**Metal lower hull with running gear, 1/16 radio-controlled Leopard 2A6**

**Who and why**
Hobbyists own a plastic upper hull, turret, battery and radio. They want a metal tracked chassis underneath that drives well and looks right. Volume: 3,000 a year.

**Fixed by scale**
- Seven sprung road wheels a side, 45 mm across, over a 309 mm ground run; sprocket at the rear, idler in front, four return rollers.
- Tracks 40 mm wide on 182 mm centres; overall width 226 mm at most.

**Must fit the upper hull**
(x rearward from the fourth left road wheel, heights above ground)
- It rests on fenders 86 mm high, around side walls 132 mm apart outside.
- Nose tongue: hooks under an edge at x −213, 63 mm high.
- Two hooks: x 103.5, 48 mm either side of centre, each entering a 10 x 7 mm opening.
- Two rear tongues: x 234, 38 mm either side, 109 mm high, openings 8 x 3.6 mm.
- Free height inside: 115 mm.
- It comes off without tools.

**Performance**
- Payload 2.5 kg (upper hull, turret, battery); chassis 5.5 kg at most.
- At least 0.35 m/s on level ground.
- Climbs 25 degrees and turns on the spot on short carpet, fully laden.
- Any wheel rides over a 10 mm bump.
- At least 22 mm ground clearance, laden.
- Survives a jammed track at full throttle.

**Electrical**
- Owner's 7.2 V pack with XT60 plug; about 50 W in normal running.
- Takes throttle and steering pulses (1 to 2 ms) from the owner's receiver.
- Stops within 0.5 s of losing the signal.
- Working tail lamps and exhaust smoke; main switch reachable with the hull closed.
- Room for the owner's radio unit and speaker, 100 g together.

**Use and upkeep**
- Indoors and on dry ground, with dust and grit; no wading.
- The owner can take up track wear with hand tools.

# The design

**What 8 kg on tracks asks for**

I size everything at the limits: 5.5 kg of chassis and 2.5 kg of payload, so 78 N on the ground. With 10 % rolling resistance, a 25 degree slope takes 78 × sin 25 + 7 = 40 N, or 20 N a track. Turning on the spot is about as hard. At a friction of 0.5 each track needs 0.5 × 78 × 309 / (4 × 182) = 17 N, plus 4 N of rolling. An eleven-tooth sprocket at 11.4 mm pitch has a pitch radius of 20.2 mm, so both cases come to about 0.41 Nm per sprocket. The other load case is the jammed track, and that depends on the motor I choose.

**One casting for the hull**

The hull has to hold fourteen arm pivots, two sprocket bearings and everything on the floor. I could fold it from sheet, but then the fourteen pivot housings, two drive bosses and 34 floor posts become fifty pieces to locate and fix. I cast the tub in aluminium A380 with 2 mm walls, fenders included. Side slides core the pivots, and the bearing seats are reamed afterwards, so position comes from machining. At 3,000 a year the die is justified. The rear plate is a second casting, because the track links round the sprockets go in from behind before it is fitted.

**Fourteen springs low across the hull**

Each wheel trails on a 30 mm zinc arm; all but the first pair droop 20 degrees. The spring must leave the room above the floor free for electronics, so it lies low across the hull and is anchored on the far side. The two sides are staggered by 10 mm to pass each other. A round torsion wire of 1.6 mm would give the same rate at about the same stress, but its ends would need forming to carry torque. A flat strip of spring steel 301, 0.8 x 4.5 mm, simply slides into a slot. Over about 75 mm of free length it gives 0.8 N/mm at the wheel. At full lift it is twisted 40 degrees: 73,000 × 0.70 × 0.8 / 75 = 540 MPa of shear.

The slot stands 30 degrees off the spindle's 6 mm hexagon. With the arm at 20 degrees that leaves 10 degrees of preload, and because a hexagon repeats every 60 degrees, one spindle serves both sides. Play in the hexagon and slot can take about 3.3 degrees of it away, and more at the limits of size.

The arms swing 30 degrees, which lifts the wheel 15.5 mm. The first arm droops 25 degrees, with 5 degrees of preload, and swings only 26, so that its wheel stops short of the roller bracket above it: 13.2 mm of lift.

Each road wheel is two zinc discs with rubber tyres, bonded together with a gap for the track's guide horns. It runs on two 5 x 9 x 3 bearings on a shouldered screw. If the whole 78 N lands on one wheel, the 5 mm journal sees 78 × 9.7 / 12.3 = 62 MPa at the arm. The journal stands 4 mm deep in a reamed seat, which keeps the bending off the M4 thread.

**Ninety to one, with two motors in one hull**

A 390-size motor turns 18,000 rpm and gives 9 mNm running and 55 mNm stalled. For about 0.4 m/s the sprocket turns 200 rpm, so I need 90:1. A worm would do that in one stage, but at about 40 % efficiency it leaves 9 × 90 × 0.4 = 0.32 Nm, less than the slope needs. Five spur stages of module 0.7, one of 12:39 and four of 17:39, pass about 70 %: 0.55 Nm running and 3.4 Nm stalled.

The motors lie across the hull. Each 47 mm can, with its rear boss, reaches 14 mm past the centreline, so two in line would collide. A 37 mm can would still cross by 4 mm. I therefore swing one motor above the first gear and the other below it. Their axes stand 35.7 mm apart, which leaves 8 mm between the 27.7 mm cans. The upper one reaches 104 mm above ground, inside the 115 mm allowed.

At stall the track pulls 3.4 / 0.0202 = 168 N. If the gearbox's own outer plate carried the output shaft, its bearing would take 168 × 54 / 21 = 430 N before any gear load. So the outer bearing sits in a boss on the tub, inside the sprocket. There it takes at most 320 N with the gear load, against 590 N static. The inner bearing takes about 260 N against 430 N. The price is that gearbox and tub must line up, so a dowel sets the gearbox's foot on the floor.

The gearbox plates are 1.5 mm steel, laser cut and then reamed. Brass posts with spigots hold them in line. Gears and pinion shafts are hobbed from 16MnCr5 and hardened; only the motor's pinion is brass.

**Half a million links a year**

There are 84 links a side, 504,000 a year, so a link must leave the die nearly finished. It is zinc, with short pin bores cored by tapered slides and no drilling. A headed stainless pin of 1.4 mm is knurled where it grips the outer connector. At 168 N the pin carries 84 / 1.54 = 55 MPa in shear at each end.

The idler's axle sits on a carrier that slides in the wall and is clamped by an M4 screw. At 2.5 Nm the screw pulls 3 kN, and two faces at a friction of 0.2 hold 1,200 N. A jammed track pulls the idler with about 320 N. The carrier moves 2.5 mm forward of a new track's setting and 5.5 mm back. One link is worth about 6 mm of idler travel, so a worn track can lose a link and still be fitted.

**Holding the upper hull, and the wiring**

The nose hooks under a steel strip, and the rear tongues enter two eyes. The middle hooks snap under a sprung slider below the cross brace. Its rod stands 2 mm out of a slot in the belly, where a fingertip pushes it 3 mm sideways. Strip, eyes, brace and slider are laser cut from steel sheet, and the eyes are then bent.

A 2.5 mm² pair runs from the XT60 plug to a driver board with a 30 A fuse. The board carries two motor bridges and a controller that mixes the receiver's pulses. The main switch sits in the rear plate and works two MOSFETs, so its thin leads never carry motor current. The smoke unit, lamps, bearings, motors and standard screws are bought. Two hoses take the smoke to the rear plate.

**Order of assembly and service**

Bushes, spindles and arms go in first, while the spindles turn freely. Each strip then slides into its slot, and a belly screw and nut draw its eye flat, which winds in the preload. Idlers, rollers and wheels follow, then the bench-built gearboxes, the output shafts, brace, driver board and sprockets. The tracks are laid and pinned before the rear plate closes the tail. For service the upper hull lifts off, and a spanner reaches the idler's nut from above.

**Check against the brief**

- Width 226 mm: not shown. The fenders and rear plate are drawn at exactly 226 mm and must be narrowed by their casting tolerance; the tracks reach 223 mm.
- Scale sizes: tracks (40 mm without the pins' heads) and ground run met as drawn. The tyres, moulded at 45 mm, grow to nearly 46 mm on their rims, so their mould must be smaller.
- Mass 5.5 kg: met on estimate, 4.3 to 4.6 kg; to be weighed.
- Payload 2.5 kg: met; it is included in every case here.
- Speed 0.35 m/s: met, 0.42 m/s unloaded and about 0.41 m/s laden on the level.
- Slope of 25 degrees: to be tested. The torque suffices, 0.41 Nm of 0.55 Nm, but the tracks' hard zinc pads need a friction of at least tan 25 = 0.47. If they slip, they need rubber faces.
- Turning on carpet: to be tested. The running torque suffices up to a friction of 0.7.
- 10 mm bump: not shown. The first wheel is the worst, with about 11 mm left after some 2 mm of sag under a centred payload. The sag under a nose-heavy one, with the preload at its lowest, must be worked out. If under 10 mm is left, the roller bracket must move and the arm's stop must allow more swing.
- Clearance 22 mm: met, about 25 mm under the catch rod when laden, and 22.4 mm under the arms' ends beside the tracks.
- Jammed track: the pieces worked out above hold the steady stall, but each idler bearing sees about 160 N of its 168 N static rating, the thinnest margin here. The shock of the rotor's sudden stop and the track pins' bending are still to be worked out, and the idler needs stronger bearings for that shock. The controller must cut the motor after a second, with a 5 A self-resetting fuse behind it; to be tested.
- About 50 W: met, 43 W for the motors at 3 A each, 6 W of smoke and 1 to 2 W for the rest.
- Receiver's pulses and signal loss: the controller is to mix the pulses and to brake 0.1 s after the last one; to be tested, as its software is still to be written.
- Upper hull fit: to be tested. The middle and rear hooking points match, but the nose strip's edges lie 4.5 mm either side of x −213. The brace's two screws with their nuts and the rear plate's feet stand up to 6 mm above the fenders beside the walls, and the upper hull must clear them. I have to ask the buyer about both; what doesn't fit must move.
- Tool-free release, lamps, smoke, outside switch and radio plate: met.
- Track wear: met, with a spanner.

Three weak spots stay open. The gearboxes have only the upper hull as a dust cover, and the belly's drains let grit in, so they need covers of their own. The preload scatters by a third or more, and by two thirds or more at the first wheels, so ride height varies by a millimetre or two; the hexagon and its socket need closer tolerances and less play. The catch rod is the lowest point of the belly and will meet obstacles first; a sideways knock could free the upper hull, so it needs a guard.

design.py (build123d, millimetres) builds the pieces and their assembly, and ends with product, the parts list, where each made piece names the folder of its shop programs. Its other words: bodies: what moves as one, the first standing still; joins: how the copies of a body hold; joints: a tree, each at 0 in the pose drawn; stops: copies that meet at the end of a range; loops: pins that close a linkage; couples: gears, screws, belts and cables; rolls: how it runs on the floor; springs: their two ends; cables: drawn only; order: each copy with the way it comes from, and how far; show: about six seconds of the product at work; along: threaded on before the wire is fixed; part_of: the larger machine; carries: the load of its use; yearly: how many are made in a year; spec: the ratings, loads, sizes and flows of such a product; drives: what moves each axis; tools: tool points with their payload; tolerances: datums, sizes and fits that matter, by piece. Part 1 of 3:

FILE: design.py
"""Metal lower hull with running gear for a 1/16 radio-controlled Leopard 2A6.

x points to the rear, y to the vehicle's right, z up; x = 0 is the fourth left road wheel.
Round pieces are built about Z, which points away from the hull when they are fitted.
"""
from functools import cache
from math import acos, asin, atan2, cos, degrees, dist, hypot, pi, radians, sin, tan

from build123d import *


LEFT, RIGHT = SIDES = (-1, 1)
SIDE_NAME = {LEFT: "left", RIGHT: "right"}
UP, DOWN, REAR, FRONT = (0, 0, 1), (0, 0, -1), (1, 0, 0), (-1, 0, 0)
ON_BASE = (Align.CENTER, Align.CENTER, Align.MIN)
COARSE = {2: 0.4, 2.5: 0.45, 3: 0.5, 4: 0.7}

# Track
track_y, track_half, pitch, link_count = 91, 20, 11.4, 84
pin_z, shoe_r, shoe_length, shoe_half = 2.7, 1.6, 7.2, 17.1
connector_r, connector_width = 1.5, 2.7
pad_size, pad_y, horn_height = (8, 13.5), 9.75, 4.5
pin_d, knurl_d, knurl_length, pin_head = 1.4, 1.55, 2.2, (2, 0.5)
eye_d, knuckle_d, knuckle_gap, tongue_width = 1.45, 1.6, 5.6, 4.4
hollow_from, hollow_to, core_draft = 2.45, 13.6, 0.75  # the shoe is cored from its rear edge
knuckle_shift = 0.08  # the bore lies off its pin, so that a pulled track has the sprocket's pitch

# Road wheels and swing arms
wheel_xs = (-145.5, -97, -48.5, 0, 54.5, 109, 163.5)
stagger = {LEFT: 0, RIGHT: -10}  # the torsion strips of the two sides pass each other
tyre_r, rim_r, rim_from, rim_to, web_z = 22.5, 20, 2.5, 16, 6.6
wheel_z = pin_z + shoe_r + tyre_r
tyre_from, tyre_to = rim_from + 0.2, rim_to - 0.3
bead_height, bead_width = 0.8, 2  # keeps the tyre on its rim
hub_half, spigot_d, spigot_from, hub_top, cap_seat_d, hub_cap_r = 9, 11, 5, 11.3, 10.5, 5.7
arm_length, arm_angles, lug_angle, lug_height = 30, (25, 20, 20, 20, 20, 20, 20), 35, 3
arm_swings = {20: 30, 25: 26}  # by the arm's droop; the first wheel stops short of the roller bracket over it
arm_y, arm_web_z, arm_root_r = 66.1, 4.4, 5.5
spindle_d, spindle_hex, spindle_y, spindle_head, socket_depth = 7, 6, 47.8, (11, 6), 3
socket_hex = spindle_hex + 0.12  # the arm's cored socket
spindle_r, spigot_r = spindle_d / 2 - 0.025, spigot_d / 2 - 0.025  # a running fit and a bonded one
bush_d, bush_length = 9, 18  # pressed in until the flat punch lands on the boss
strip_t, strip_width, strip_eye, strip_hole, strip_grip = 0.8, 4.5, 8, 3.2, 4
slot_width, slot_depth = strip_t + 0.1, strip_grip + 0.4
slot_turn = 30  # half a flat of the hexagon, so that one spindle serves both sides alike
anchor_y, anchor_screw = 41, 14
axle_d, axle_head, axle_socket, axle_thread, axle_pilot = 5, (6.6, 3), (3, 2), 8, 4

# Flanged ball bearings: bore, outside, width, flange diameter, flange width
wheel_bearing = (5, 9, 3, 10.2, 0.6)  # MF95, 168 N static: 162 N in the idler of a jammed track
small_bearing = (5, 8, 2.5, 9.2, 0.6)  # MF85, 90 N: 45 N on the second reduction shaft at stall
heavy_bearing = (5, 13, 4, 15, 1)  # F695, 430 N: 215 N on the fourth, 260 N on the output shaft's inner end
wall_bearing = (8, 16, 5, 18, 1.1)  # F688, 590 N: 320 N beside the sprocket
bearing_press, lead_in = 0.01, 0.3
hub_bearing_z = hub_half + 0.1  # the bearings are pressed up to their spacer, so that the axle's pull passes no ball
arm_boss_y = track_y - hub_bearing_z - wheel_bearing[4]
spacer_d, spacer_bore, spacer_length = 7.5, 5.1, 2 * (hub_bearing_z + wheel_bearing[4] - wheel_bearing[2])

# Idlers, return rollers, sprockets
idler_x, idler_z, idler_r = -203, 53.5, 16.5
carrier_arm, carrier_r, carrier_t, carrier_key, key_depth = 9, 7.5, 3.5, (13, 5), 1.7
take_up, let_off = 2.5, 5.5  # the idler's travel forward and back from a new track's setting
washer_t, washer_d, clamp_screw = 1.6, 12, 14
roller_xs, roller_ys, roller_z, roller_r, roller_width = (-124, -27, 79.5, 138), (98, 77, 98, 77), 65, 6.5, 8
bracket_z, bracket_foot, bracket_y, bracket_lug = 61.5, (9.5, 5.6), 65.4, 4.5
roller_pin_d, roller_bore, roller_hub, roller_thread = 4, 4.1, 6.2, 4
sprocket_x, sprocket_z, sprocket_teeth = 205.5, 53, 11
sprocket_r = pitch / 2 / sin(pi / sprocket_teeth)
tooth_root, tooth_tip, ring_bore, ring_from, ring_to = 17.8, 22.1, 13.3, 17.45, 19.85
tooth_lead = (1.8, 0.8)  # length and depth of the bevel on each tooth's inner face
tooth_lag = 6  # a tooth stands this many degrees behind the middle of its link
dish_from, dish_to, drum_hub_from, sprocket_cap_r = 12.5, 14.5, -12, 5.5

# Tub
wall, belly_z, belly_y, crease_z, hull_y, wall_top, wall_draft = 2, 29, 52, 49.5, 66, 90, 1
tail_x, fender_front, fender_y, fender_top, fender_under = 229, -181, 113, 86, 83.7
belly_line = [(-224, 63), (-193, 32), (-160, belly_z), (200, belly_z), (210, 32.5), (222, 44), (tail_x, 66)]
bow_line = [(-203, 78), (-183, 78), (fender_front, 85)]
ramp_x, chamfer_from, chamfer_to = -154, -197, 149
drive_boss_y, drive_boss_r = 77.6, 10.5  # reaches into the sprocket's drum
flange_top, flange_half, boss_pad = 47, 7, (19, 3.5, 0.4)
damper_stations, damper_tilt = (0, 1, 2, 5, 6), 15
bow_x, bow_y, bow_z, bow_t = -213, 25, 63, 1.5
drains = ((176, -8), (197, -25))
badge_at, badge_size = (-108.5, 19), (25, 46)

# Cross brace and the catch for the upper hull
brace_x, brace_width, brace_t, brace_half, fender_screw_y = 103.5, 21, 2, 79, 74.5
window_y, window_size, guide_y = 48, (10, 7), 30
slider_t, slider_size, catch_travel, rod_d = 1.5, (13.5, 114), 3, 4
rod_proud = 2  # under the belly, for a fingertip
guide_d, guide_neck, guide_head = 3.5, 2, (6, 2)
slider_z = fender_under - brace_t - 0.1 - slider_t
catch_spring_d, catch_wire, slider_eye, brace_eye, eye_reach = 3.6, 0.5, (15, -6), (7.6, 23), 2.6
spring_relief = (1.5, 12)  # depth and length of the notch in which the slider passes the spring's fixed end
catch_spring_length = dist(slider_eye, brace_eye) - eye_reach
tray_at, tray_size = (-30, 0, 43.5), (240, 92, 1.5)
tray_screws = ((-105, 36), (50, -36))  # on two of its four posts
tray_holes = ((37, 28), (58, 28), (110, 26), (81, 8), (89, 3), (68, 2), (70, -5), (41, 3), (21, 3), (72, -18), (80, -24), (41, -20))

# Gearboxes: 12:39, then four times 17:39, give 90:1
module, wheel_teeth, pinion_teeth, motor_teeth, backlash = 0.7, 39, 17, 12, 0.08
stage, first_stage = module * (wheel_teeth + pinion_teeth) / 2, module * (wheel_teeth + motor_teeth) / 2
plate_t, inner_y, post_length, post_d = 1.5, 36, 20, 6
box_y = inner_y + plate_t  # heights inside a gearbox count from here
post_spigot = (4.5, 1.3)  # sets the two plates in line
gear_width, gear_seat, gear_levels = 4, 7, (2.7, 8.2, 13.7)
wheel_levels = (0, 1, 2, 0)  # the level of each reduction shaft's wheel
shaft_bearings = (small_bearing, small_bearing, heavy_bearing, heavy_bearing)
pinion_spans = ((6.7, 12.7), (12.2, 18.2), (2.2, 7.2))
first_gear, gear_bearings, motor_bearing = (133, 73.7), (3, -33), {LEFT: 70, RIGHT: 250}
posts = ((175, 84), (149, 53), (196, 36))
foot_from, foot_to, foot_z, foot_tip, foot_screws, foot_screw_y = 152, 171, 37, 15.5, (157.5, 166.5), 28
dowel_x, dowel_y, dowel_d, dowel_length, dowel_depth = 162, 19.5, 3, 6, 4  # sets the gearbox in line with the wall's bearing
motor_d, motor_length, motor_pilot, motor_holes, motor_shaft = 27.7, 47, 10, 17, 2.3  # 390 can
shaft_d, shaft_length, shaft_y, shaft_flat = 8, 58, 33, 3.3
clip_groove, clip_d, clip_t = 4, 9, 0.7  # DIN 6799
bore_d, bore_flat = shaft_d + 0.04, shaft_flat + 0.03  # the flatted bore of the output gear and of the sprocket
set_screw_z, set_screw_length, output_hub_d, output_boss_d = 15.4, 4, 15, 9.8

# Rear plate
rear_wall_x, rear_base_x, rear_back_x, lamp_box_x, rear_edge = tail_x + wall, 236.5, 238.5, 232.5, track_y - track_half - 1
panel = Plane(origin=(239.5, 0, 85), x_dir=(0, 1, 0), z_dir=(cos(radians(8)), 0, -sin(radians(8))))
panel_height, grille_t, hook_y, hook_v, hook_pad = 26, 1.6, 38, 12, 2.5
hook_t, hook_top, hook_foot, hook_width, hook_reach, hook_window, hook_window_z = 1, 11, 5.5, 13, 10, (8, 3.6), 6.5
rear_pad_z, rear_peg_ys = 81.6, (17, 33)
rear_screw_x, rear_foot, lamp_y, lamp_z, nipple_ys, nipple_z, nipple_x = 223, 3, 88, 76, (-50, -42), 76, 221
holder_x, flap_t, flap_top, flap_size, flap_screw_z, flap_screws, clamp_t = 235.5, 1.5, 66, (41, 28), 61, 19, 1
switch_y, switch_z, switch_posts, switch_x, switch_travel, switch_tags, panel_t = -12, 72, 36, 223, 3, 7, 1
lamp_board_at, lamp_board_size, lamp_board_hole = (226, 27, 74), (22, 16), (-7, 0)

# Electrics
board_at, board_size, board_t, board_holes = (164, 0, 54), (40, 64), 1.6, ((16, 28), (16, -28), (-16, 28))
board_peg = (-16, -28)  # under the left motor, where no driver reaches
smoke_at, smoke_ears, smoke_neck, smoke_barbs = (200, 20, 43.5), 12.5, 42, (-4.5, 4.5)
plug_at, plug_size, plug_poles, motor_tags = (97, 13, belly_z + wall), (15.6, 16, 8.2), 7.2, 21
# Sockets and wire pads on the boards: middle, direction from pin 1 to pin 2, pitch
sockets = {"battery": ((4.3, 23.1), -90, plug_poles), LEFT: ((-6.5, 28), 0, 5), RIGHT: ((-6.5, -28), 0, 5), "switch": ((16, -9.9), 0, 2), "lamps": ((16, -15.5), 0, 2), "smoke": ((16, -21.1), 0, 2)}
lamp_pads = {"feed": ((4, -4.6), 180, 2), LEFT: ((7, 5), 0, 2.54), RIGHT: ((0, 5), 0, 2.54)}


# ---------------------------------------------------------------- layout

def toward(point, length, angle):
    return point[0] + length * cos(radians(angle)), point[1] + length * sin(radians(angle))


def bearing_to(a, b):
    return degrees(atan2(b[1] - a[1], b[0] - a[0]))


def across(side, point, y, turn=0):
    """The place of a round piece on an axis across the hull; turn takes its +X downward."""
    return Pos(point[0], side * y, point[1]) * Rot(0, turn, 0) * Rot(-90 * side, 0, 0)


def side_plane(side, y):
    """A plane beside the hull in which a sketch's points are (x, z)."""
    return Plane.XZ.offset(-side * y)


def inner_wall(z):
    return hull_y - 1.7 - (wall_top - z) * tan(radians(wall_draft))


def belly_at(x):
    (x0, z0), (x1, z1) = next(pair for pair in zip(belly_line, belly_line[1:]) if x <= pair[1][0])
    return z0 + (z1 - z0) * (x - x0) / (x1 - x0)


def tangents(circles):
    """The direction of each straight of a band that runs anticlockwise round circles (centre, radius)."""
    return [bearing_to(a, b) - degrees(asin((rb - ra) / dist(a, b))) for (a, ra), (b, rb) in zip(circles, circles[1:] + circles[:1])]


# side, wheel centre, arm pivot, arm angle
stations = [(s, (x + stagger[s], wheel_z), toward((x + stagger[s], wheel_z), arm_length, 180 - a), a) for s in SIDES for x, a in zip(wheel_xs, arm_angles)]
idlers = [(s, (idler_x, idler_z)) for s in SIDES]
clamps = [(s, (x, z + carrier_arm)) for s, (x, z) in idlers]
hubs = [(s, centre) for s, centre, _, _ in stations] + idlers
rollers = [(s, x + stagger[s], y) for s in SIDES for x, y in zip(roller_xs, roller_ys)]
sprocket = (sprocket_x, sprocket_z)
gears = [first_gear]
for bearing in gear_bearings:
    gears.append(toward(gears[-1], stage, bearing))
gears.append(toward(gears[-1], stage, bearing_to(gears[-1], sprocket) + degrees(acos(dist(gears[-1], sprocket) / 2 / stage))))
motors = {s: toward(first_gear, first_stage, motor_bearing[s]) for s in SIDES}
tooth_angle = 360 / sprocket_teeth
first_link = 2 * tooth_angle  # the heading of the link that lies lowest in the sprocket's teeth
sprocket_angle = first_link - 90 - tooth_lag + 3 * tooth_angle


def meshed(at, teeth, mate_at, mate_teeth, mate_angle):
    """The angle at which a gear's teeth stand in the gaps of its mate."""
    line = bearing_to(mate_at, at)
    return line + 180 + 180 / teeth - (mate_angle - line) * mate_teeth / teeth


gear_angles = [sprocket_angle]
for at, mate_at in zip(gears[::-1], [sprocket, *gears[::-1]]):
    gear_angles.insert(0, meshed(at, pinion_teeth, mate_at, wheel_teeth, gear_angles[0]))
motor_angles = {s: meshed(motors[s], motor_teeth, first_gear, wheel_teeth, gear_angles[0]) for s in SIDES}


def track_line(side, slack):
    """The line of the pins from the sprocket's foot round to it again, as a function of the distance run, and its length."""
    def wrapped(r):
        return hypot(r + shoe_r, pitch / 2)
    corner = wrapped(tyre_r)
    circles = [(sprocket, sprocket_r), ((roller_xs[0] + stagger[side], roller_z), sprocket_z + sprocket_r - roller_z),
               ((idler_x - slack, idler_z), wrapped(idler_r + 0.1)),
               ((wheel_xs[0] + stagger[side] - 1, pin_z + corner), corner), ((wheel_xs[-1] + stagger[side] + 1, pin_z + corner), corner)]
    ways, legs = tangents(circles), []
    for k, (centre, r) in enumerate(circles):
        sweep = (ways[k] - ways[k - 1]) % 360
        start, end = toward(centre, r, ways[k] - 90), toward(*circles[(k + 1) % len(circles)], ways[k] - 90)
        legs.append((radians(sweep) * r, lambda s, c=centre, r=r, a=ways[k - 1] - 90: toward(c, r, a + degrees(s / r))))
        legs.append((dist(start, end), lambda s, p=start, a=ways[k]: toward(p, s, a)))
    total, lead = sum(length for length, _ in legs), radians(ways[-1]) * sprocket_r

    def point(s):
        s = (s - lead) % total
        for length, on_leg in legs:
            if s <= length:
                return on_leg(s)
            s -= length
    return point, total


@cache
def track(side, advance=0):
    """Each link's pin and heading, after the track has run on by so many links."""
    slack = 0
    for _ in range(8):
        point, total = track_line(side, slack)
        runs = [radians(first_link + (advance - 0.5) * tooth_angle) * sprocket_r]
        for _ in range(link_count):
            s = runs[-1] + pitch
            for _ in range(4):
                s += pitch - dist(point(s), point(runs[-1]))
            runs.append(s)
        slack += (runs[-1] - runs[0] - total) / 1.9
    pins, headings = [point(s) for s in runs], [first_link + advance * tooth_angle]
    for a, b in zip(pins[1:], pins[2:]):
        headings.append(headings[-1] + (bearing_to(a, b) - headings[-1] + 90) % 360 - 90)
    return list(zip(pins, headings))


# ---------------------------------------------------------------- sketches and holes

def outline(plane, points, rounds=()):
    """A polygon; rounds lists (corner, radius)."""
    with BuildSketch(plane) as sketch:
        Polygon(*points, align=None)
        for corner, radius in rounds:
            fillet(sketch.vertices().sort_by_distance((*corner, 0))[0], radius)
    return sketch.sketch


def section(points, rounds=()):
    """Half of a round piece's section, in (radius, z)."""
    return outline(Plane.XZ, points, rounds)


def oblong(plane, at, size, radius=0):
    with BuildSketch(plane) as sketch, Locations(at):
        RectangleRounded(*size, radius) if radius else Rectangle(*size)
    return sketch.sketch


def discs(plane, places, d):
    with BuildSketch(plane) as sketch, Locations(*places):
        Circle(d / 2)
    return sketch.sketch


def ring_of(z, r, count, d, start=0):
    """Cast bolt heads or rivets on a circle."""
    return discs(Plane.XY.offset(z), [toward((0, 0), r, start + 360 * k / count) for k in range(count)], d)


def hexagon(z, flats, turn=0):
    with BuildSketch(Plane.XY.offset(z)) as sketch:
        RegularPolygon(flats / 2, 6, major_radius=False, rotation=turn)
    return sketch.sketch


def flatted(z, d, flat):
    """A round section with one flat toward +X."""
    with BuildSketch(Plane.XY.offset(z)) as sketch:
        Circle(d / 2)
        with Locations((flat + d / 2, 0)):
            Rectangle(d, d, mode=Mode.SUBTRACT)
    return sketch.sketch


def sector(plane, r0, r1, start, end):
    with BuildSketch(plane) as sketch:
        Circle(r1)
        Circle(r0, mode=Mode.SUBTRACT)
        Polygon((0, 0), toward((0, 0), 2 * r1, start), toward((0, 0), 2 * r1, end), align=None, mode=Mode.INTERSECT)
    return sketch.sketch


def banded(plane, circles):
    """What a band drawn anticlockwise round circles encloses."""
    ways = tangents(circles)
    with BuildSketch(plane) as sketch:
        with BuildLine():
            for k, (centre, r) in enumerate(circles):
                middle = ways[k - 1] + (ways[k] - ways[k - 1]) % 360 / 2
                ThreePointArc(*(toward(centre, r, a - 90) for a in (ways[k - 1], middle, ways[k])))
                Line(toward(centre, r, ways[k] - 90), toward(*circles[(k + 1) % len(circles)], ways[k] - 90))
        make_face()
    return sketch.sketch


def toothed(z, teeth):
    """A spur gear's outline, 20 degree involute, with a tooth on +X."""
    r = module * teeth / 2
    base, root, tip = r * cos(radians(20)), r - 1.25 * module, r + module

    def half(radius):
        pressure = acos(min(base / radius, 1))
        return degrees((pi * module / 2 - backlash) / 2 / r + tan(radians(20)) - radians(20) - tan(pressure) + pressure)
    flank = (base, (base + tip) / 2, tip) if base > root + 0.1 else (root, r, tip)
    with BuildSketch(Plane.XY.offset(z)) as sketch:
        with BuildLine():
            edges = []
            for a in (360 * k / teeth for k in range(teeth)):
                for way in (-1, 1):
                    edges.append(Edge.make_three_point_arc(*(toward((0, 0), q, a + way * half(q)) for q in flank)))
                    if flank[0] > root:
                        edges.append(Edge.make_line(*(toward((0, 0), q, a + way * half(q)) for q in (root, base))))
                edges.append(Edge.make_three_point_arc(*(toward((0, 0), tip, a + way * half(tip)) for way in (-1, 0, 1))))
                edges.append(Edge.make_three_point_arc(*(toward((0, 0), root, a + b) for b in (half(root), 180 / teeth, 360 / teeth - half(root)))))
            add(edges)
        make_face()
    return sketch.sketch


def hole(at, along, d, depth, **finish):
    return {"at": tuple(at), "along": tuple(along), "d": d, "depth": depth, **finish}


def tapped(at, along, size, depth):
    return hole(at, along, round(size - COARSE[size], 2), depth + 2 * COARSE[size], tap=size, tap_depth=depth)


def reamed(at, along, d, depth):
    return hole(at, along, round(d - 0.2, 1), depth + 1, ream=d)


def seat(at, along, d, depth, chamfer=lead_in):
    """A reamed hole with a lead-in."""
    return reamed(at, along, d, depth) | {"countersink": round(d + 2 * chamfer, 1)}


def seat_d(bearing):
    return bearing[1] - bearing_press


def drilled(holes):
    """The room that the holes take."""
    rooms = []
    for h in holes:
        r, depth = h.get("ream", h["d"]) / 2, h["depth"]
        mouth = [(h["tap"] / 2, -0.5), (h["tap"] / 2, h["tap_depth"]), (r, h["tap_depth"])] if "tap" in h else [(r, -0.5)]
        if "countersink" in h:
            mouth = [(h["countersink"] / 2 + 0.5, -0.5), (r, h["countersink"] / 2 - r)]
        with BuildPart() as room:
            revolve(section([(0, -0.5), *mouth, (r, depth), (0, depth + 0.6 * r)]), Axis.Z)
        rooms.append(Plane(h["at"], z_dir=h["along"]) * room.part)
    return rooms


# ---------------------------------------------------------------- tub

def offset_belly(depth):
    """The belly line moved inward."""
    ways = [bearing_to(a, b) for a, b in zip(belly_line, belly_line[1:])]
    return [toward(p, depth / cos(radians(b - a) / 2), (a + b) / 2 + 90) for p, a, b in zip(belly_line, ways[:1] + ways, ways + ways[-1:])]


def chamfer_wedge(side, inset):
    """What the chamfer between belly and wall takes away, with drafted ends; inset moves its faces into the metal."""
    slope = bearing_to((belly_y, belly_z), (hull_y, crease_z))
    low, high = (toward(toward((belly_y, belly_z), run, slope), inset, slope + 90) for run in (-4, 30))
    ends = []
    for x, way in ((chamfer_from - inset, -1), (chamfer_to + inset, 1)):
        corners = [(x + way * 0.04 * (crease_z - z if inset else y - hull_y), side * y, z) for y, z in (low, high, (high[0], low[1]))]
        ends.append(Face(Wire.make_polygon(corners)))
    with BuildPart() as wedge:
        loft(ends, ruled=True)
    return wedge.part


@cache
def tub_room():
    """The open inside of the tub, before its bosses."""
    floor, sky = offset_belly(wall), wall_top + 10
    sill = belly_line[-1][1]
    with BuildPart() as room:
        extrude(outline(Plane.XZ, [toward(floor[0], 6, 135), *floor[1:-1], (tail_x - 2.1, sill), (tail_x + 5, sill), (tail_x + 5, sky), (floor[0][0] - 5, sky)]), hull_y, both=True)
        extrude(outline(Plane.YZ, [(-inner_wall(0), 0), (inner_wall(0), 0), (inner_wall(sky), sky), (-inner_wall(sky), sky)]), 300, both=True, mode=Mode.INTERSECT)
        add([chamfer_wedge(s, wall) for s in SIDES], mode=Mode.SUBTRACT)
    return room.part


def damper():
    """A dummy bump damper between its two bolted plates, upright, seen from outside a wall at z = 0 with the rear toward +X."""
    with BuildPart() as part:
        with Locations(Pos(0, 0, -1.2) * Rot(90, 0, 0)):
            Cylinder(4.2, 12.5)
        extrude(oblong(Plane.XY.offset(-1), (0, 5.6), (10, 1.2)), 3.6)
        for x in (-2.7, 2.7):
            extrude(oblong(Plane.XY.offset(-1), (x, 7), (1, 2)), 3.3)
        extrude(discs(Plane.XY.offset(-1), [(0, 6.3)], 1.6), 3)
        extrude(oblong(Plane.XY.offset(-1), (-6.8, 0), (3.4, 11)), 3.2)
        extrude(oblong(Plane.XY.offset(-4), (7, -3.5), (3.6, 20)), 6.6, taper=2)
        extrude(oblong(Plane.XY.offset(-4), (0, -8.5), (2.6, 6)), 5.2, taper=3)
        extrude(discs(Plane.XY.offset(2), [(-6.8, 4), (-6.8, -4), (7, 4.5), (7, -1), (7, -4)], 1.3), 0.9)
    return part.part


def bump_stop():
    with BuildPart() as part:
        extrude(outline(Plane.XY.offset(-1), [(-3, 5), (-1.7, -2), (1.7, -2), (3, 5)]), 3.6)
        extrude(oblong(Plane.XY.offset(-1), (0, -3), (2.2, 3.6)), 2.8)
    return part.part


def pivot_boss(angle):
    """A swing arm's stepped boss with the notch that ends its swing, and the dummy cap of the other side's torsion bar."""
    with BuildPart() as part:
        revolve(section([(0, belly_y), (7.6, belly_y), (7.4, 62), (6.9, 62), (6.85, 64), (6.35, 64), (6.3, hull_y), (0, hull_y)]), Axis.Z)
        extrude(sector(Plane.XY.offset(hull_y - lug_height - 0.3), 3, 9, -angle - lug_angle, arm_swings[angle] - angle + lug_angle), lug_height + 1, mode=Mode.SUBTRACT)
        extrude(discs(Plane.XY.offset(belly_y), [(-11, 1.5)], 5.6), 12, taper=1.5)
    return part.part


def on_wall(side, shape, at, y, tilt=0):
    """A shape drawn for the left wall, on either wall."""
    left = across(LEFT, at, y, -tilt) * shape
    return left if side == LEFT else left.mirror(Plane.XZ)


def pivot_cores():
    """The tapered pins of the side slides that core the arm pivots."""
    with BuildPart() as pin:
        revolve(section([(0, spindle_y - 0.5), (3.9, spindle_y - 0.5), (4.25, hull_y + 1), (0, hull_y + 1)]), Axis.Z)
    return [across(s, pivot, 0) * pin.part for s, _, pivot, _ in stations]


def floor_posts():
    """Cast posts on the floor: x, y, height of the top, diameter there."""
    found = [(x, -s * anchor_y, z - strip_t / 2, 7.6) for s, _, (x, z), _ in stations]
    found += [(bow_x, s * bow_y, bow_z, 6.5) for s in SIDES]
    found += [(x, s * foot_screw_y, foot_z, 6.5) for s in SIDES for x in foot_screws]
    found += [(dowel_x, s * dowel_y, foot_z, 6) for s in SIDES]
    found += [(posts[2][0], s * (box_y + post_length / 2), posts[2][1] - post_d / 2, 7) for s in SIDES]
    found += [(board_at[0] + x, y, board_at[2], 5.4) for x, y in (*board_holes, board_peg)]
    found += [(x, s * y, tray_at[2], 6) for s in SIDES for x, y in tray_screws]
    return found + [(smoke_at[0] + way * smoke_ears, smoke_at[1], smoke_at[2], 6) for way in (-1, 1)]


def belly_screws():
    """The middle of each countersunk head in the belly."""
    anchors = [(x, -s * anchor_y, belly_at(x - 3)) for s, _, (x, _), _ in stations]
    return anchors + [(posts[2][0], s * (box_y + post_length / 2), belly_z) for s in SIDES]


def tub_holes():
    holes = [seat((x, s * hull_y, z), (0, -s, 0), bush_d, bush_length + 1) for s, _, (x, z), _ in stations]
    holes += [seat((sprocket_x, s * drive_boss_y, sprocket_z), (0, -s, 0), seat_d(wall_bearing), drive_boss_y - hull_y + 2 * wall) for s in SIDES]
    holes += [seat((dowel_x, s * dowel_y, foot_z), DOWN, dowel_d - 0.01, dowel_depth) for s in SIDES]
    holes += [hole((x, s * bracket_y, bracket_z), (0, -s, 0), 3.2, 3) for s, x, _ in rollers]
    holes += [hole(at, UP, 3.2, 10, countersink=6) for at in belly_screws()]
    holes += [hole((brace_x, s * fender_screw_y, fender_top), DOWN, 3.4, 4) for s in SIDES]
    holes += [tapped((rear_screw_x, s * fender_screw_y, fender_top), DOWN, 3, fender_top - rear_pad_z + 1) for s in SIDES]
    holes += [tapped((bow_x, s * bow_y, bow_z), DOWN, 3, 5.3) for s in SIDES]
    holes += [tapped((x, s * foot_screw_y, foot_z), DOWN, 3, 5.3) for s in SIDES for x in foot_screws]
    holes += [tapped((board_at[0] + x, y, board_at[2]), DOWN, 3, 5.3) for x, y in board_holes]
    holes += [tapped((*at, tray_at[2]), DOWN, 3, 5.3) for at in tray_screws]
    return holes + [tapped((smoke_at[0] + way * smoke_ears, smoke_at[1], smoke_at[2]), DOWN, 3, 5) for way in (-1, 1)]


@cache
def make_tub(as_cast=False):
    with BuildPart() as room:
        add(tub_room())
        for s, _, (x, z), _ in stations:  # housings of the arm pivots
            face = Plane((x, s * (spindle_y + 0.6), z), x_dir=(1, 0, 0), z_dir=(0, -cos(radians(1.5)), s * sin(radians(1.5))))
            extrude(banded(face, [((0, 0), 7), ((0, -12), 7.4)]), 17, dir=(0, s, 0), mode=Mode.SUBTRACT)
        for x, y, top, d in floor_posts():
            extrude(discs(Plane.XY.offset(top), [(x, y)], d), -(top - belly_z), taper=-1.5, mode=Mode.SUBTRACT)
        extrude(discs(Plane.XY.offset(board_at[2]), [(board_at[0] + board_peg[0], board_peg[1])], 3), board_t, taper=5, mode=Mode.SUBTRACT)
        for s in SIDES:  # gussets of the bow strip's posts
            loft([oblong(Plane.XY.offset(bow_z - drop), (bow_x + reach / 2, s * bow_y), (reach, thick)) for drop, reach, thick in ((0.5, 4, 2), (21, 12, 3.2))], mode=Mode.SUBTRACT)
    with BuildPart() as tub:
        extrude(outline(Plane.XZ, [*belly_line, (tail_x, wall_top), (ramp_x, wall_top), *bow_line[::-1]]), hull_y, both=True)
        for s in SIDES:
            with BuildPart(mode=Mode.SUBTRACT):  # the chamfer, less the flanges of the arm bosses
                add(chamfer_wedge(s, 0))
                for side, _, (x, z), _ in stations:
                    if side == s:
                        with BuildPart(mode=Mode.SUBTRACT):
                            extrude(outline(side_plane(s, belly_y - 2), [(x - 12, z - 2), (x - 8, z - 7.7), (x + 8, z - 7.7), (x + 12, z - 2), (x + flange_half, flange_top), (x - flange_half, flange_top)]), 16, dir=(0, s, 0))
                            add(Pos(0, s * 1.2, 0) * chamfer_wedge(s, 0), mode=Mode.SUBTRACT)
            extrude(outline(Plane.YZ.offset(fender_front), [(s * hull_y, fender_top), (s * (hull_y - 0.15), wall_top + 0.1), (s * (hull_y + 1), wall_top + 0.1), (s * (hull_y + 1), fender_top)]), tail_x - fender_front, dir=REAR, mode=Mode.SUBTRACT)
            with BuildPart():  # fender
                extrude(outline(Plane.XY.offset(fender_under), [(fender_front, s * (hull_y - 1)), (tail_x, s * (hull_y - 1)), (tail_x, s * fender_y), (fender_front, s * fender_y)], [((tail_x, s * fender_y), 4)]), fender_top - fender_under, dir=UP)
                fillet([e for e in edges().group_by(Axis.Z)[-1] if abs(e.center().Y) > fender_y - 4], 0.6)
                extrude(outline(Plane.YZ, [(s * hull_y, fender_under), (s * (fender_y + 1), fender_under + 0.55), (s * (fender_y + 1), fender_under - 1), (s * hull_y, fender_under - 1)]), 300, both=True, mode=Mode.SUBTRACT)
            add(across(s, sprocket, hull_y) * Solid.make_cone(drive_boss_r + 0.4, drive_boss_r, drive_boss_y - hull_y))
            loft([oblong(side_plane(s, y), (rear_screw_x, (low + fender_top - 1) / 2), (width, fender_top - 1 - low)) for y, low, width in ((hull_y - 1, rear_pad_z - 0.3, 8), (fender_screw_y + 4, rear_pad_z, 7.4))])  # takes the rear screw's thread
        fittings = [on_wall(s, pivot_boss(angle), pivot, 0) for s, _, pivot, angle in stations]
        for s, _, (x, _), _ in stations:  # two bolt heads on each flange, and its foot under the belly
            fittings.append(extrude(discs(side_plane(s, hull_y - 2.5), [(x + way * (flange_half - 1.2), flange_top - 1.2) for way in (-1, 1)], 1.3), 2, dir=(0, s, 0), mode=Mode.PRIVATE))
            length, width, height = boss_pad
            corners = [(x + way * half, belly_at(x + way * half) + rise) for way, half, rise in ((-1, length / 2, 0.5), (-1, length / 2 - 0.5, -height), (1, length / 2 - 0.5, -height), (1, length / 2, 0.5))]
            fittings.append(extrude(outline(side_plane(s, belly_y - 0.2), corners), width, dir=(0, -s, 0), mode=Mode.PRIVATE))
        for n, (s, (x, _), _, _) in enumerate(stations):
            fittings.append(on_wall(s, damper(), (x - 4, 59), hull_y, damper_tilt) if n % len(wheel_xs) in damper_stations else on_wall(s, bump_stop(), (x - 2, 57), hull_y, damper_tilt))
        add(fittings)
        add(room.part, mode=Mode.SUBTRACT)
        add(pivot_cores(), mode=Mode.SUBTRACT)
        for s, (x, z) in clamps:
            extrude(oblong(side_plane(s, hull_y + 1), (x + (let_off - take_up) / 2, z), (carrier_key[0] + take_up + let_off, carrier_key[1] + 0.25)), 5, dir=(0, -s, 0), mode=Mode.SUBTRACT)
        for s in SIDES:
            extrude(oblong(side_plane(s, hull_y), (brace_x, fender_under - 1.15), (brace_width + 0.6, 2.3)), 4, dir=(0, -s, 0), mode=Mode.SUBTRACT)
            add(across(s, sprocket, 0) * Solid.make_cone(wall_bearing[1] / 2 - 0.8, wall_bearing[1] / 2 - 0.3, drive_boss_y - hull_y + 5, Plane.XY.offset(hull_y - 4)), mode=Mode.SUBTRACT)
        add([extrude(oblong(side_plane(s, bracket_y), (x, bracket_z), (bracket_foot[0] + 0.15, bracket_foot[1] + 0.15)), 1, dir=(0, s, 0), mode=Mode.PRIVATE) for s, x, _ in rollers], mode=Mode.SUBTRACT)
        belly = Plane.XY.offset(belly_z)
        # The slot's left end backs the catch rod against a hard push.
        extrude(oblong(belly, (brace_x, 0.7 - catch_travel / 2), (rod_d + 0.8, rod_d + catch_travel + 2), 2.2), wall + 1, mode=Mode.SUBTRACT)
        extrude(discs(belly, drains, 5), 6, mode=Mode.SUBTRACT)
        extrude(oblong(belly, badge_at, badge_size, 3) - oblong(belly, badge_at, (badge_size[0] - 3, badge_size[1] - 3), 1.5), -0.4)
        if not as_cast:
            add(drilled(tub_holes()), mode=Mode.SUBTRACT)
    return tub.part


# ---------------------------------------------------------------- rear plate and its fittings

def rear_plate_holes():
    holes = [hole((rear_screw_x, s * fender_screw_y, fender_top + rear_foot + 0.1), DOWN, 3.4, 5) for s in SIDES]
    holes += [hole(panel.from_local_coords((s * hook_y, hook_v, wall)), -panel.z_dir, 6.2, 6) for s in SIDES]
    holes += [hole((nipple_x, y, nipple_z), REAR, 2.2, 11) for y in nipple_ys]
    holes += [tapped((holder_x, s * track_y + way * flap_screws / 2, flap_screw_z), REAR, 2.5, 4) for s in SIDES for way in (-1, 1)]
    holes += [tapped((switch_x, switch_y + way * switch_posts / 2, switch_z), REAR, 3, 9) for way in (-1, 1)]
    return holes + [tapped((lamp_board_at[0], lamp_board_at[1] - lamp_board_hole[0], lamp_board_at[2]), REAR, 3, 6)]


def rear_recess():
    """Between the lamp boxes the plate steps forward to the tub; the recess is open below."""
    with BuildPart() as recess:
        loft([oblong(Plane.YZ.offset(rear_back_x), (0, 70), (2 * rear_edge - 3.4, 26.4)), oblong(Plane.YZ.offset(rear_wall_x), (0, 70), (2 * hull_y - 2.6, 23))])
    return recess.part


@cache
def make_rear_plate(as_cast=False):
    base, front, edge = Plane.YZ.offset(rear_base_x), Plane.YZ.offset(tail_x), rear_edge
    with BuildPart() as plate:
        extrude(outline(base, [(-fender_y, 55), (-edge, 55), (-edge, 60), (edge, 60), (edge, 55), (fender_y, 55), (fender_y, 85), (-fender_y, 85)]), wall, dir=REAR)
        extrude(outline(Plane.XZ, [(rear_base_x, 83.4), (rear_back_x, 83.4), (241.3, 83.7), (241.7, 86), (239.5, 86)]), fender_y, both=True)
        extrude(oblong(panel, (0, panel_height / 2), (2 * fender_y, panel_height)), wall)
        for s in SIDES:
            extrude(oblong(panel, (s * (fender_y - 0.9), panel_height / 2 - 0.5), (1.8, panel_height + 1)), -2.5)
        loft([oblong(base, (0, 72.5), (2 * edge, 25)), oblong(front, (0, 73), (2 * hull_y, 20))])
        add(rear_recess(), mode=Mode.SUBTRACT)
        for s in SIDES:
            middle, width = s * (edge + 1 + fender_y) / 2, fender_y - edge - 1
            extrude(oblong(base, (middle, 75.5), (width, 15)), lamp_box_x - rear_base_x, taper=2)  # lamp box
            extrude(oblong(Plane.YZ.offset(lamp_box_x), (middle, 75.5), (width - 3.4, 11.6)), rear_base_x - lamp_box_x, taper=3, mode=Mode.SUBTRACT)
            extrude(oblong(base, (middle, 61.2), (width, 12.4)), holder_x - rear_base_x)  # flap holder
            extrude(oblong(Plane.YZ.offset(holder_x), (s * (fender_y - 0.6), 61.2), (1.2, 12.4)), -2.5)
            loft([oblong(Plane.YZ.offset(x), (s * fender_screw_y, fender_top + rear_foot / 2), size) for x, size in ((216, (9.6, rear_foot - 0.2)), (241, (10.6, rear_foot + 0.3)))])  # foot on the fender
            fillet([e for e in plate.edges().filter_by(Axis.Z) if abs(e.center().X - 216) < 0.01], 3.5)
            for y in (-4, 4):
                with BuildPart():
                    loft([oblong(Plane.YZ.offset(x), (s * fender_screw_y + y, fender_top + rear_foot - 0.7 + h / 2), (t, h)) for x, t, h in ((229, 1.2, 0.4), (241.5, 1.7, 8.2))])
            extrude(discs(panel, [(s * hook_y, hook_v)], 13), -hook_pad, taper=15)
            extrude(discs(base.offset(-1), [(s * lamp_y, lamp_z)], 3.1), wall + 2, mode=Mode.SUBTRACT)
        extrude(discs(front, [(y, nipple_z) for y in nipple_ys], 4.4), nipple_x - tail_x, taper=1.5)  # for the smoke hoses
        extrude(discs(front, [(switch_y + way * switch_posts / 2, switch_z) for way in (-1, 1)], 6.6), switch_x - tail_x, taper=2)
        extrude(discs(front, [(lamp_board_at[1] - lamp_board_hole[0], lamp_board_at[2])], 6.4), lamp_board_at[0] - tail_x, taper=2)
        extrude(oblong(front, (switch_y + switch_travel / 2, switch_z), (4.8 + switch_travel, 4.8)), wall, mode=Mode.SUBTRACT)
        for y, reach, thick in ((-57, 8, 2.6), (0, 9, 4), (57, 8, 2.6)):  # tow lugs
            loft([oblong(Plane.YZ.offset(x), (y, 69), size) for x, size in ((rear_wall_x - 0.5, (thick + 0.7, 7)), (rear_wall_x + reach, (thick, 4)))])
        for y in (s * y for s in SIDES for y in rear_peg_ys):  # pegs for the spare links and cables
            loft([oblong(Plane.YZ.offset(x), (y, 67), size) for x, size in ((rear_wall_x - 0.5, (2.4, 4)), (rear_wall_x + 4.5, (1.8, 2.6)))])
        if not as_cast:
            add(drilled(rear_plate_holes()), mode=Mode.SUBTRACT)
    return plate.part


def make_grille():
    """The exhaust grille with the reversing camera's hood; z = 0 lies on the rear plate."""
    with BuildPart() as grille:
        extrude(oblong(Plane.XY, (0, panel_height / 2 + 0.5), (2 * fender_y - 2, panel_height)), grille_t)
        with BuildSketch(Plane.XY.offset(grille_t)):  # louvres
            for x, length in ((-78, 62), (0, 62), (78, 62)):
                with Locations((x, panel_height / 2)), GridLocations(0, 4, 1, 6):
                    Rectangle(length, 1)
        extrude(amount=1)
        extrude(oblong(Plane.XY.offset(grille_t), (0, panel_height + 3.7), (15, 7), 1), -6, taper=1.5)
        extrude(oblong(Plane.XY.offset(-3), (0, panel_height + 3.7), (11.8, 3.8), 0.5), 4.7, taper=-1.5, mode=Mode.SUBTRACT)
        extrude(oblong(Plane.XY, (0, panel_height + 0.4), (15, 1.6)), grille_t)
        extrude(discs(Plane.XY, [(s * hook_y, hook_v) for s in SIDES], 6), 0.1 - wall - hook_pad, taper=1)
        extrude(discs(Plane.XY.offset(grille_t), [(s * hook_y, hook_v) for s in SIDES], 6), 1.2, taper=3)
        extrude(discs(Plane.XY.offset(grille_t + 2), [(s * hook_y, hook_v) for s in SIDES], 2.4), -9, mode=Mode.SUBTRACT)
    return grille.part


def make_hook():
    """An eye for the upper hull's rear tongues; z = 0 lies on its pad and the flange points to -Z."""
    with BuildPart() as hook:
        inner, outer = (hook_top - hook_t, -hook_t), (hook_top, 0)
        extrude(outline(Plane.YZ, [(-hook_foot, 0), outer, (hook_top, -hook_reach), (inner[0], -hook_reach), inner, (-hook_foot, -hook_t)], [(outer, 2 * hook_t), (inner, hook_t)]), hook_width / 2, both=True)
        extrude(discs(Plane.XY, [(0, 0)], 3.2), -hook_t, mode=Mode.SUBTRACT)
        with Locations((0, hook_top, -hook_window_z)):
            Box(hook_window[0], 4, hook_window[1], mode=Mode.SUBTRACT)
    return hook.part


def make_flap():
    with BuildPart() as flap:
        extrude(oblong(Plane.XY, (0, flap_top - flap_screw_z - flap_size[1] / 2), flap_size, 1), flap_t)
        with GridLocations(flap_screws, 0, 2, 1):
            Hole(1.5)
    return flap.part


def make_flap_clamp():
    with BuildPart() as clamp:
        extrude(oblong(Plane.XY, (0, 0), (36, 10), 1), clamp_t)
        with GridLocations(flap_screws, 0, 2, 1):
            Hole(1.4)
    return clamp.part


def make_switch_panel():
    with BuildPart() as plate:
        extrude(oblong(Plane.XY, (0, -1), (switch_posts + 9, 18), 1), panel_t)
        extrude(oblong(Plane.XY, (0, 0), (13, 6), 0.6), panel_t, mode=Mode.SUBTRACT)
        with GridLocations(switch_posts, 0, 2, 1):
            Hole(1.7)
    return plate.part


# ---------------------------------------------------------------- brace, catch, bow strip, tray

def make_brace():
    with BuildPart() as brace:
        with BuildSketch():
            RectangleRounded(brace_width, 2 * brace_half, 2)
            with GridLocations(0, 2 * window_y, 1, 2):
                RectangleRounded(*window_size, 0.5, mode=Mode.SUBTRACT)
            with Locations((0, -catch_travel / 2)):
                Circle(3.8, mode=Mode.SUBTRACT)
            with GridLocations(0, 2 * fender_screw_y, 1, 2):
                Circle(1.7, mode=Mode.SUBTRACT)
            with GridLocations(0, 2 * guide_y, 1, 2):
                Circle(1.1, mode=Mode.SUBTRACT)
            with Locations(brace_eye):
                Circle(0.8, mode=Mode.SUBTRACT)
        extrude(amount=brace_t)
    return brace.part


def make_slider():
    """Its windows' edges catch the upper hull's two hooks under the brace."""
    with BuildPart() as slider:
        with BuildSketch():
            RectangleRounded(*slider_size, 2)
            with Locations((slider_eye[0] - 5, slider_eye[1])):
                SlotCenterToCenter(10, 2 * eye_reach - 0.8)
            with Locations(slider_eye):
                Circle(0.8, mode=Mode.SUBTRACT)
            with Locations((slider_size[0] / 2, brace_eye[1])):
                RectangleRounded(2 * spring_relief[0], spring_relief[1], 1, mode=Mode.SUBTRACT)
            with Locations((0, catch_travel - 0.5)), GridLocations(0, 2 * window_y, 1, 2):
                RectangleRounded(*window_size, 0.5, mode=Mode.SUBTRACT)
            with Locations((0, catch_travel / 2)), GridLocations(0, 2 * guide_y, 1, 2):
                SlotOverall(guide_d + catch_travel, guide_d + 0.3, rotation=90, mode=Mode.SUBTRACT)
            Circle(1.1, mode=Mode.SUBTRACT)
        extrude(amount=slider_t)
    return slider.part


rod_length = slider_z - belly_z + rod_proud


def rod_line():
    return stepped([(rod_d / 2, -rod_length, 0)])


def rod_hole():
    return [tapped((0, 0, 0), DOWN, 2, 5.3)]


def make_rod():
    """Reaches from the slider down through the slot in the belly, where a fingertip pushes it."""
    with BuildPart() as rod:
        revolve(section([(0, -rod_length), *rod_line(), (0, 0)]), Axis.Z)
        add(drilled(rod_hole()), mode=Mode.SUBTRACT)
    return rod.part


guide_length = guide_neck + guide_head[1]
guide_line = [(guide_d / 2 - 0.2, 0), (guide_d / 2, -0.2), (guide_d / 2, -guide_neck), (guide_head[0] / 2, -guide_neck)]


def guide_nut_hole():
    return [tapped((0, 0, 0), DOWN, 2, guide_length + 1)]


def make_guide_nut():
    """The slider runs on its neck, which a screw from above draws against the brace."""
    with BuildPart() as nut:
        revolve(section([(0, 0), *guide_line, (guide_head[0] / 2, -guide_length), (0, -guide_length)]), Axis.Z)
        add(drilled(guide_nut_hole()), mode=Mode.SUBTRACT)
    return nut.part


def make_catch_spring():
    with BuildPart() as spring:
        Cylinder(catch_spring_d / 2, catch_spring_length, align=ON_BASE)
        Hole(catch_spring_d / 2 - catch_wire)
    return spring.part


def make_bow_strip():
    """The upper hull's nose hooks under it."""
    with BuildPart() as strip:
        extrude(oblong(Plane.XY, (0, 0), (9, 2 * bow_y + 10), 1.5), bow_t)
        with GridLocations(0, 2 * bow_y, 1, 2):
            Hole(1.7)
    return strip.part


def tray_drilling():
    return [hole((x, y, tray_size[2]), DOWN, 2.4, 3, countersink=4.6) for x, y in tray_holes]


def make_tray(as_cut=False):
    """The plate for the owner's radio unit and speaker, which lies in the front bay."""
    with BuildPart() as tray:
        extrude(oblong(Plane.XY, (0, 0), tray_size[:2], 1), tray_size[2])
        with Locations(*((x - tray_at[0], y) for x, y in tray_screws)):
            Hole(1.8)
        if not as_cut:
            add(drilled(tray_drilling()), mode=Mode.SUBTRACT)
    return tray.part


# ---------------------------------------------------------------- suspension and wheels

def axle_boss(x, r, root_z, top):
    """The post that an axle screws into; its small face bears on a bearing's inner ring only."""
    with BuildPart() as boss:
        revolve(section([(0, root_z), (r, root_z), (r - 0.02 * (top - root_z), top - 1.2), (3.45, top - 0.5), (3.4, top), (0, top)]), Axis.Z)
    return Pos(x, 0, 0) * boss.part


def axle_holes(x, top):
    """The axle's journal stands in a reamed seat, which takes the bending off its thread."""
    return [seat((x, 0, top), DOWN, axle_d, axle_pilot, 0.2), tapped((x, 0, top - axle_pilot - 1), DOWN, 4, axle_thread + 0.6)]


def core_pin(x, z, depth):
    """A cored lead for an M4 hole; depth runs from z."""
    return Solid.make_cone(1.5, 1.25, abs(depth), Plane((x, 0, z), z_dir=(0, 0, depth)))


def arm_holes():
    return axle_holes(arm_length, arm_boss_y - arm_y)


def make_arm(as_cast=False):
    top = arm_boss_y - arm_y
    with BuildPart() as arm:
        extrude(banded(Plane.XY, [((0, 0), arm_root_r), ((arm_length, 0), 4.4)]), arm_web_z + 3, taper=1.5)
        extrude(oblong(Plane.XY.offset(6.2), (arm_length, 0), (2 * arm_length - 11, 14)), 2, mode=Mode.SUBTRACT)
        extrude(discs(Plane.XY.offset(5.9), [(10, 0)], 4), 1, mode=Mode.SUBTRACT)
        add(axle_boss(arm_length, 4.2, 6.2, top))
        extrude(banded(Plane.XY, [((10.5, 0), 3.5), ((arm_length, 0), 2.8)]), 3, taper=3, mode=Mode.SUBTRACT)
        extrude(banded(Plane.XY.offset(3), [((10.5, 0), 3.2), ((arm_length - 7, 0), 2.8)]), 1.7, mode=Mode.SUBTRACT)
        extrude(sector(Plane.XY, 4.8, 6.2, -lug_angle, lug_angle), -lug_height)  # stop lug
        extrude(hexagon(0, socket_hex), socket_depth, mode=Mode.SUBTRACT)
        extrude(discs(Plane.XY, [(0, 0)], spindle_d + 0.1), 0.6, taper=45, mode=Mode.SUBTRACT)
        extrude(discs(Plane.XY, [(0, 0)], 3.3), arm_web_z, mode=Mode.SUBTRACT)
        extrude(discs(Plane.XY.offset(arm_web_z), [(0, 0)], 5.8), 3, taper=-2, mode=Mode.SUBTRACT)
        add(core_pin(arm_length, top, -8.5), mode=Mode.SUBTRACT)
        if not as_cast:
            add(drilled(arm_holes()), mode=Mode.SUBTRACT)
    return arm.part


spindle_end = arm_y + socket_depth - spindle_y  # the root screw clamps the arm on this face
spindle_shoulder, spindle_tip = spindle_end - socket_depth - 0.2, spindle_hex / 2 - 0.1


def spindle_holes():
    return [tapped((0, 0, spindle_end), DOWN, 3, 7.4)]


def make_spindle():
    """Its slot stands 30 degrees off the arm, which twists the strip by 10 degrees at rest (5 at the first wheel)."""
    r, (head_d, head) = spindle_r, spindle_head
    with BuildPart() as spindle:
        revolve(section([(0, -head), (head_d / 2 - 0.5, -head), (head_d / 2, 0.5 - head), (head_d / 2, 0), (r, 0), (r, spindle_shoulder), (0, spindle_shoulder)]), Axis.Z)
        extrude(hexagon(spindle_shoulder, spindle_hex, slot_turn), spindle_end - spindle_shoulder)
        revolve(section([(spindle_tip, spindle_end), (spindle_tip + 1, spindle_end - 1), (spindle_tip + 1, spindle_end)]), Axis.Z, mode=Mode.SUBTRACT)
        with Locations((0, 0, -head)):
            Box(head_d, slot_width, slot_depth, align=ON_BASE, mode=Mode.SUBTRACT)
        add(drilled(spindle_holes()), mode=Mode.SUBTRACT)
    return spindle.part


strip_length = anchor_y + spindle_y - spindle_head[1] + strip_grip


def strip_outline():
    eye, half = strip_eye / 2, strip_width / 2
    upper = [(-eye, eye), (eye, eye), (eye + 5, half), (strip_length, half)]
    return [(x, -y) for x, y in upper] + upper[::-1]

def make_strip():
    """The torsion spring: 0.8 N/mm at the wheel, 540 MPa of shear at full lift. Its eye is at the origin; drawn without its twist"""
    with BuildPart() as strip:
        extrude(outline(Plane.XY, strip_outline(), [(p, 1) for p in strip_outline() if p[0] < 0]), strip_t)
        Hole(strip_hole / 2)
    return strip.part


def dish_line(r, tyred):
    """A wheel disc's rim and web, from the hub on its back round to the hub on its face."""
    low, high, crest = web_z - bead_width / 2, web_z + bead_width / 2, r + bead_height
    crown = [(r, low), (crest - 0.05, low), (crest, web_z), (crest - 0.05, high), (r, high)] if tyred else [(r, web_z)]
    return [(10.5, 6.6), (12, 6.05), (r - 0.9, 6.05), (r - 0.8, rim_from), (r - 0.08, rim_from), *crown, (r - 0.15, rim_to), (r - 0.85, rim_to),
            (r - 1.1, 6.9), (12.2, 6.9), (11.8, 7.3), (10.8, 7.3), (10.6, 7.8)]


def outer_disc(r, bolts, tyred, as_cast):
    bore, spigot = seat_d(wheel_bearing) / 2, spigot_r
    if as_cast:
        hub = [(bore - 0.5, hub_half - 0.7), (bore - 0.6, web_z), (bore - 0.25, 0.45 - hub_half), (bore + 0.2, -hub_half), (spigot + 0.27, -hub_half), (spigot + 0.35, -spigot_from)]
    else:
        hub = [(bore, hub_half - 0.2), (bore, 0.2 - hub_half), (bore + 0.2, -hub_half), (spigot - 0.3, -hub_half), (spigot, 0.3 - hub_half), (spigot, -spigot_from)]
    with BuildPart() as disc:
        revolve(section([*dish_line(r, tyred), (6.5, 7.8), (6.3, hub_top), (cap_seat_d / 2 + 0.02, hub_top), (cap_seat_d / 2 - 0.02, hub_half), (bore + 0.2, hub_half), *hub, (6.05, -spigot_from), (6.2, 6.7)], [((r - 1.1, 6.9), 2.2), ((r - 0.9, 6.05), 0.5), ((6.2, 6.7), 0.5), ((6.3, hub_top), 0.6)]), Axis.Z)
        extrude(ring_of(7.8, 8.8, bolts, 1.5, 22.5), 0.6)
    return disc.part


def inner_disc(r, tyred, as_cast):
    bore = spigot_d / 2
    hub = [(bore - 0.2, hub_half), (bore - 0.26, web_z), (bore - 0.2, spigot_from)] if as_cast else [(bore, hub_half), (bore, spigot_from)]
    with BuildPart() as disc:
        revolve(section([*dish_line(r, tyred), (7, 7.8), (6.95, hub_half), *hub, (6.95, spigot_from), (7, 6.7)], [((r - 1.1, 6.9), 2.2), ((r - 0.9, 6.05), 0.5)]), Axis.Z)
    return disc.part


def make_wheel_outer(as_cast=False):
    return outer_disc(rim_r, 8, True, as_cast)


def make_wheel_inner(as_cast=False):
    return inner_disc(rim_r, True, as_cast)


def make_idler_outer(as_cast=False):
    return outer_disc(idler_r, 12, False, as_cast)


def make_idler_inner(as_cast=False):
    return inner_disc(idler_r, False, as_cast)


def make_tyre():
    """As moulded: 2.5 % under its rim, onto which it is stretched until the bead drops into its groove."""
    bore, low, high = rim_r - 0.5, tyre_from, tyre_to
    with BuildPart() as tyre:
        revolve(section([(bore, low), (tyre_r - 0.5, low), (tyre_r, low + 1), (tyre_r, high - 1), (tyre_r - 0.5, high), (bore, high)]), Axis.Z)
        revolve(oblong(Plane.XZ, (bore, web_z), (2 * bead_height, bead_width)), Axis.Z, mode=Mode.SUBTRACT)
    return tyre.part


def spacer_line():
    return stepped([(spacer_d / 2, 0, spacer_length)], 0.6)


def make_hub_spacer():
    """Lies between a wheel's inner rings; its chamfers clear the outer ones."""
    with BuildPart() as spacer:
        revolve(section([(spacer_bore / 2, 0), *spacer_line(), (spacer_bore / 2, spacer_length)]), Axis.Z)
    return spacer.part


def make_hub_cap():
    spigot = cap_seat_d / 2 - 0.04
    with BuildPart() as cap:
        revolve(section([(3.75, -1.4), (spigot - 0.3, -1.4), (spigot, -1.1), (spigot, 0), (hub_cap_r, 0), (hub_cap_r, 0.7), (4.55, 0.7), (4.4, 4), (1.2, 4.2), (1.1, 4), (0, 4), (0, 3.1), (3.6, 3.1)], [((4.4, 4), 0.6)]), Axis.Z)
        rib = extrude(outline(Plane.XZ, [(4.2, 0.7), (5.6, 0.7), (4.2, 2.9)]), 0.35, both=True, mode=Mode.PRIVATE)
        with PolarLocations(0, 6):
            add(rib)
    return cap.part


axle_journal = axle_pilot + 2 * (track_y - arm_boss_y)


def make_axle():
    """Its head clamps both inner rings and their spacer on the boss, at 0.6 Nm (56 MPa on the zinc); z = 0 is the end of its journal."""
    r, (head_d, head), top = axle_d / 2 - 0.005, axle_head, axle_journal + axle_head[1]
    with BuildPart() as axle:
        revolve(section([(0, -axle_thread), (2, -axle_thread), (2, 0), (r - lead_in, 0), (r, lead_in), (r, axle_journal), (head_d / 2, axle_journal), (head_d / 2, top - 0.3), (head_d / 2 - 0.3, top), (0, top)]), Axis.Z)
        extrude(hexagon(top, axle_socket[0]), -axle_socket[1], mode=Mode.SUBTRACT)
    return axle.part


def carrier_holes():
    return axle_holes(0, arm_boss_y - hull_y)


def make_carrier(as_cast=False):
    """Carries an idler; +X is up. Two keys slide in the wall's slot, and a pocket holds the clamp screw's head while a spanner turns the nut inside the bow.
    At 2.5 Nm the screw's 3 kN hold 1200 N on the wall's two faces; a jammed track pulls with 315 N."""
    (length, width), top, collar = carrier_key, arm_boss_y - hull_y, 3
    with BuildPart() as carrier:
        extrude(banded(Plane.XY, [((0, 0), 6), ((carrier_arm, 0), carrier_r)]), carrier_t, taper=2)
        extrude(discs(Plane.XY.offset(carrier_t), [(carrier_arm, 0)], 11.6), collar, taper=3)
        add(axle_boss(0, 5.2, carrier_t, top))
        extrude(hexagon(carrier_t, 7.15, 30).moved(Pos(carrier_arm, 0)), collar, taper=-1.5, mode=Mode.SUBTRACT)
        for way in (-1, 1):
            extrude(oblong(Plane.XY, (carrier_arm, way * (length / 2 - 1.8)), (width, 3.6)), -key_depth)
        extrude(discs(Plane.XY, [(carrier_arm, 0)], 4.2), carrier_t, taper=-2, mode=Mode.SUBTRACT)
        add(core_pin(0, top, -7), mode=Mode.SUBTRACT)
        extrude(discs(Plane.XY, [(0, 0)], 6), 3, taper=5, mode=Mode.SUBTRACT)
        if not as_cast:
            add(drilled(carrier_holes()), mode=Mode.SUBTRACT)
    return carrier.part


def bracket_length(y):
    return y - 0.2 - bracket_y


def bracket_holes(y):
    return [tapped((0, 0, 0), UP, 3, 5.2), tapped((roller_z - bracket_z, 0, bracket_length(y)), DOWN, 3, bracket_lug + 1.1)]


def roller_bracket(y, as_cast):
    """A beam that passes under the guide horns, with a lug for the roller's pin; +X is up."""
    neck = bracket_length(y) - bracket_lug
    width, height = (size + 0.03 * neck for size in bracket_foot)
    with BuildPart() as bracket:
        loft([oblong(Plane.XY, (0, 0), bracket_foot[::-1], 1), oblong(Plane.XY.offset(neck), (0, 0), (height, width), 1.2)])
        extrude(banded(Plane.XY.offset(neck), [((1.2 - height / 2, 1.2 - width / 2), 1.2), ((height / 2 - 0.6, 1.2 - width / 2), 1.2), ((roller_z - bracket_z, 0), 3.4), ((height / 2 - 0.6, width / 2 - 1.2), 1.2), ((1.2 - height / 2, width / 2 - 1.2), 1.2)]), bracket_lug, taper=1.5)
        if not as_cast:
            add(drilled(bracket_holes(y)), mode=Mode.SUBTRACT)
    return bracket.part


def make_long_bracket(as_cast=False):
    return roller_bracket(max(roller_ys), as_cast)


def make_short_bracket(as_cast=False):
    return roller_bracket(min(roller_ys), as_cast)


def make_roller(as_cast=False):
    r, bore = roller_r, roller_bore / 2
    hub = [(bore - 0.3, roller_hub), (bore - 0.38, 4), (bore - 0.26, 0)] if as_cast else [(bore, roller_hub), (bore, 0)]
    with BuildPart() as roller:
        revolve(section([(3, 0), (3.1, 2.8), (r - 1.3, 2.8), (r - 1.15, 0.4), (r - 0.07, 0.4), (r, 4), (r - 0.07, roller_width), (r - 1.1, roller_width), (r - 1.25, 5.2), (3.1, 5.2), (3, roller_hub), *hub], [((3.1, 2.8), 0.4), ((r - 1.3, 2.8), 0.4)]), Axis.Z)
        extrude(ring_of(5.2, 4.2, 10, 0.9), 0.4)
    return roller.part


roller_journal, roller_head = roller_hub + 0.35, (4.5, 2.2)  # for a 4.5 mm nut driver, DIN 475


def make_roller_pin():
    r = roller_pin_d / 2
    with BuildPart() as pin:
        revolve(section([(0, -roller_thread), (1.5, -roller_thread), (1.5, 0), (r, 0), (r, roller_journal), (0, roller_journal)]), Axis.Z)
        extrude(hexagon(roller_journal, roller_head[0]), roller_head[1])
    return pin.part


# ---------------------------------------------------------------- sprocket and track

def tooth_ring(z):
    with BuildSketch(Plane.XY.offset(z)) as sketch:
        Circle(tooth_root)
        tooth = banded(Plane.XY, [((tooth_root - 1.6, 0), 2.35), ((tooth_tip - 1.15, 0), 1.15)])
        with PolarLocations(0, sprocket_teeth):
            add(tooth)
        Circle(ring_bore + 1, mode=Mode.SUBTRACT)
    return sketch.sketch


def tooth_bevel(way):
    """Leads a link that comes in off line between the two rings."""
    length, depth = tooth_lead
    return section([(tooth_tip - length, way * ring_from), (tooth_tip + length, way * (ring_from + 2 * depth)), (tooth_tip + length, way * ring_from)])
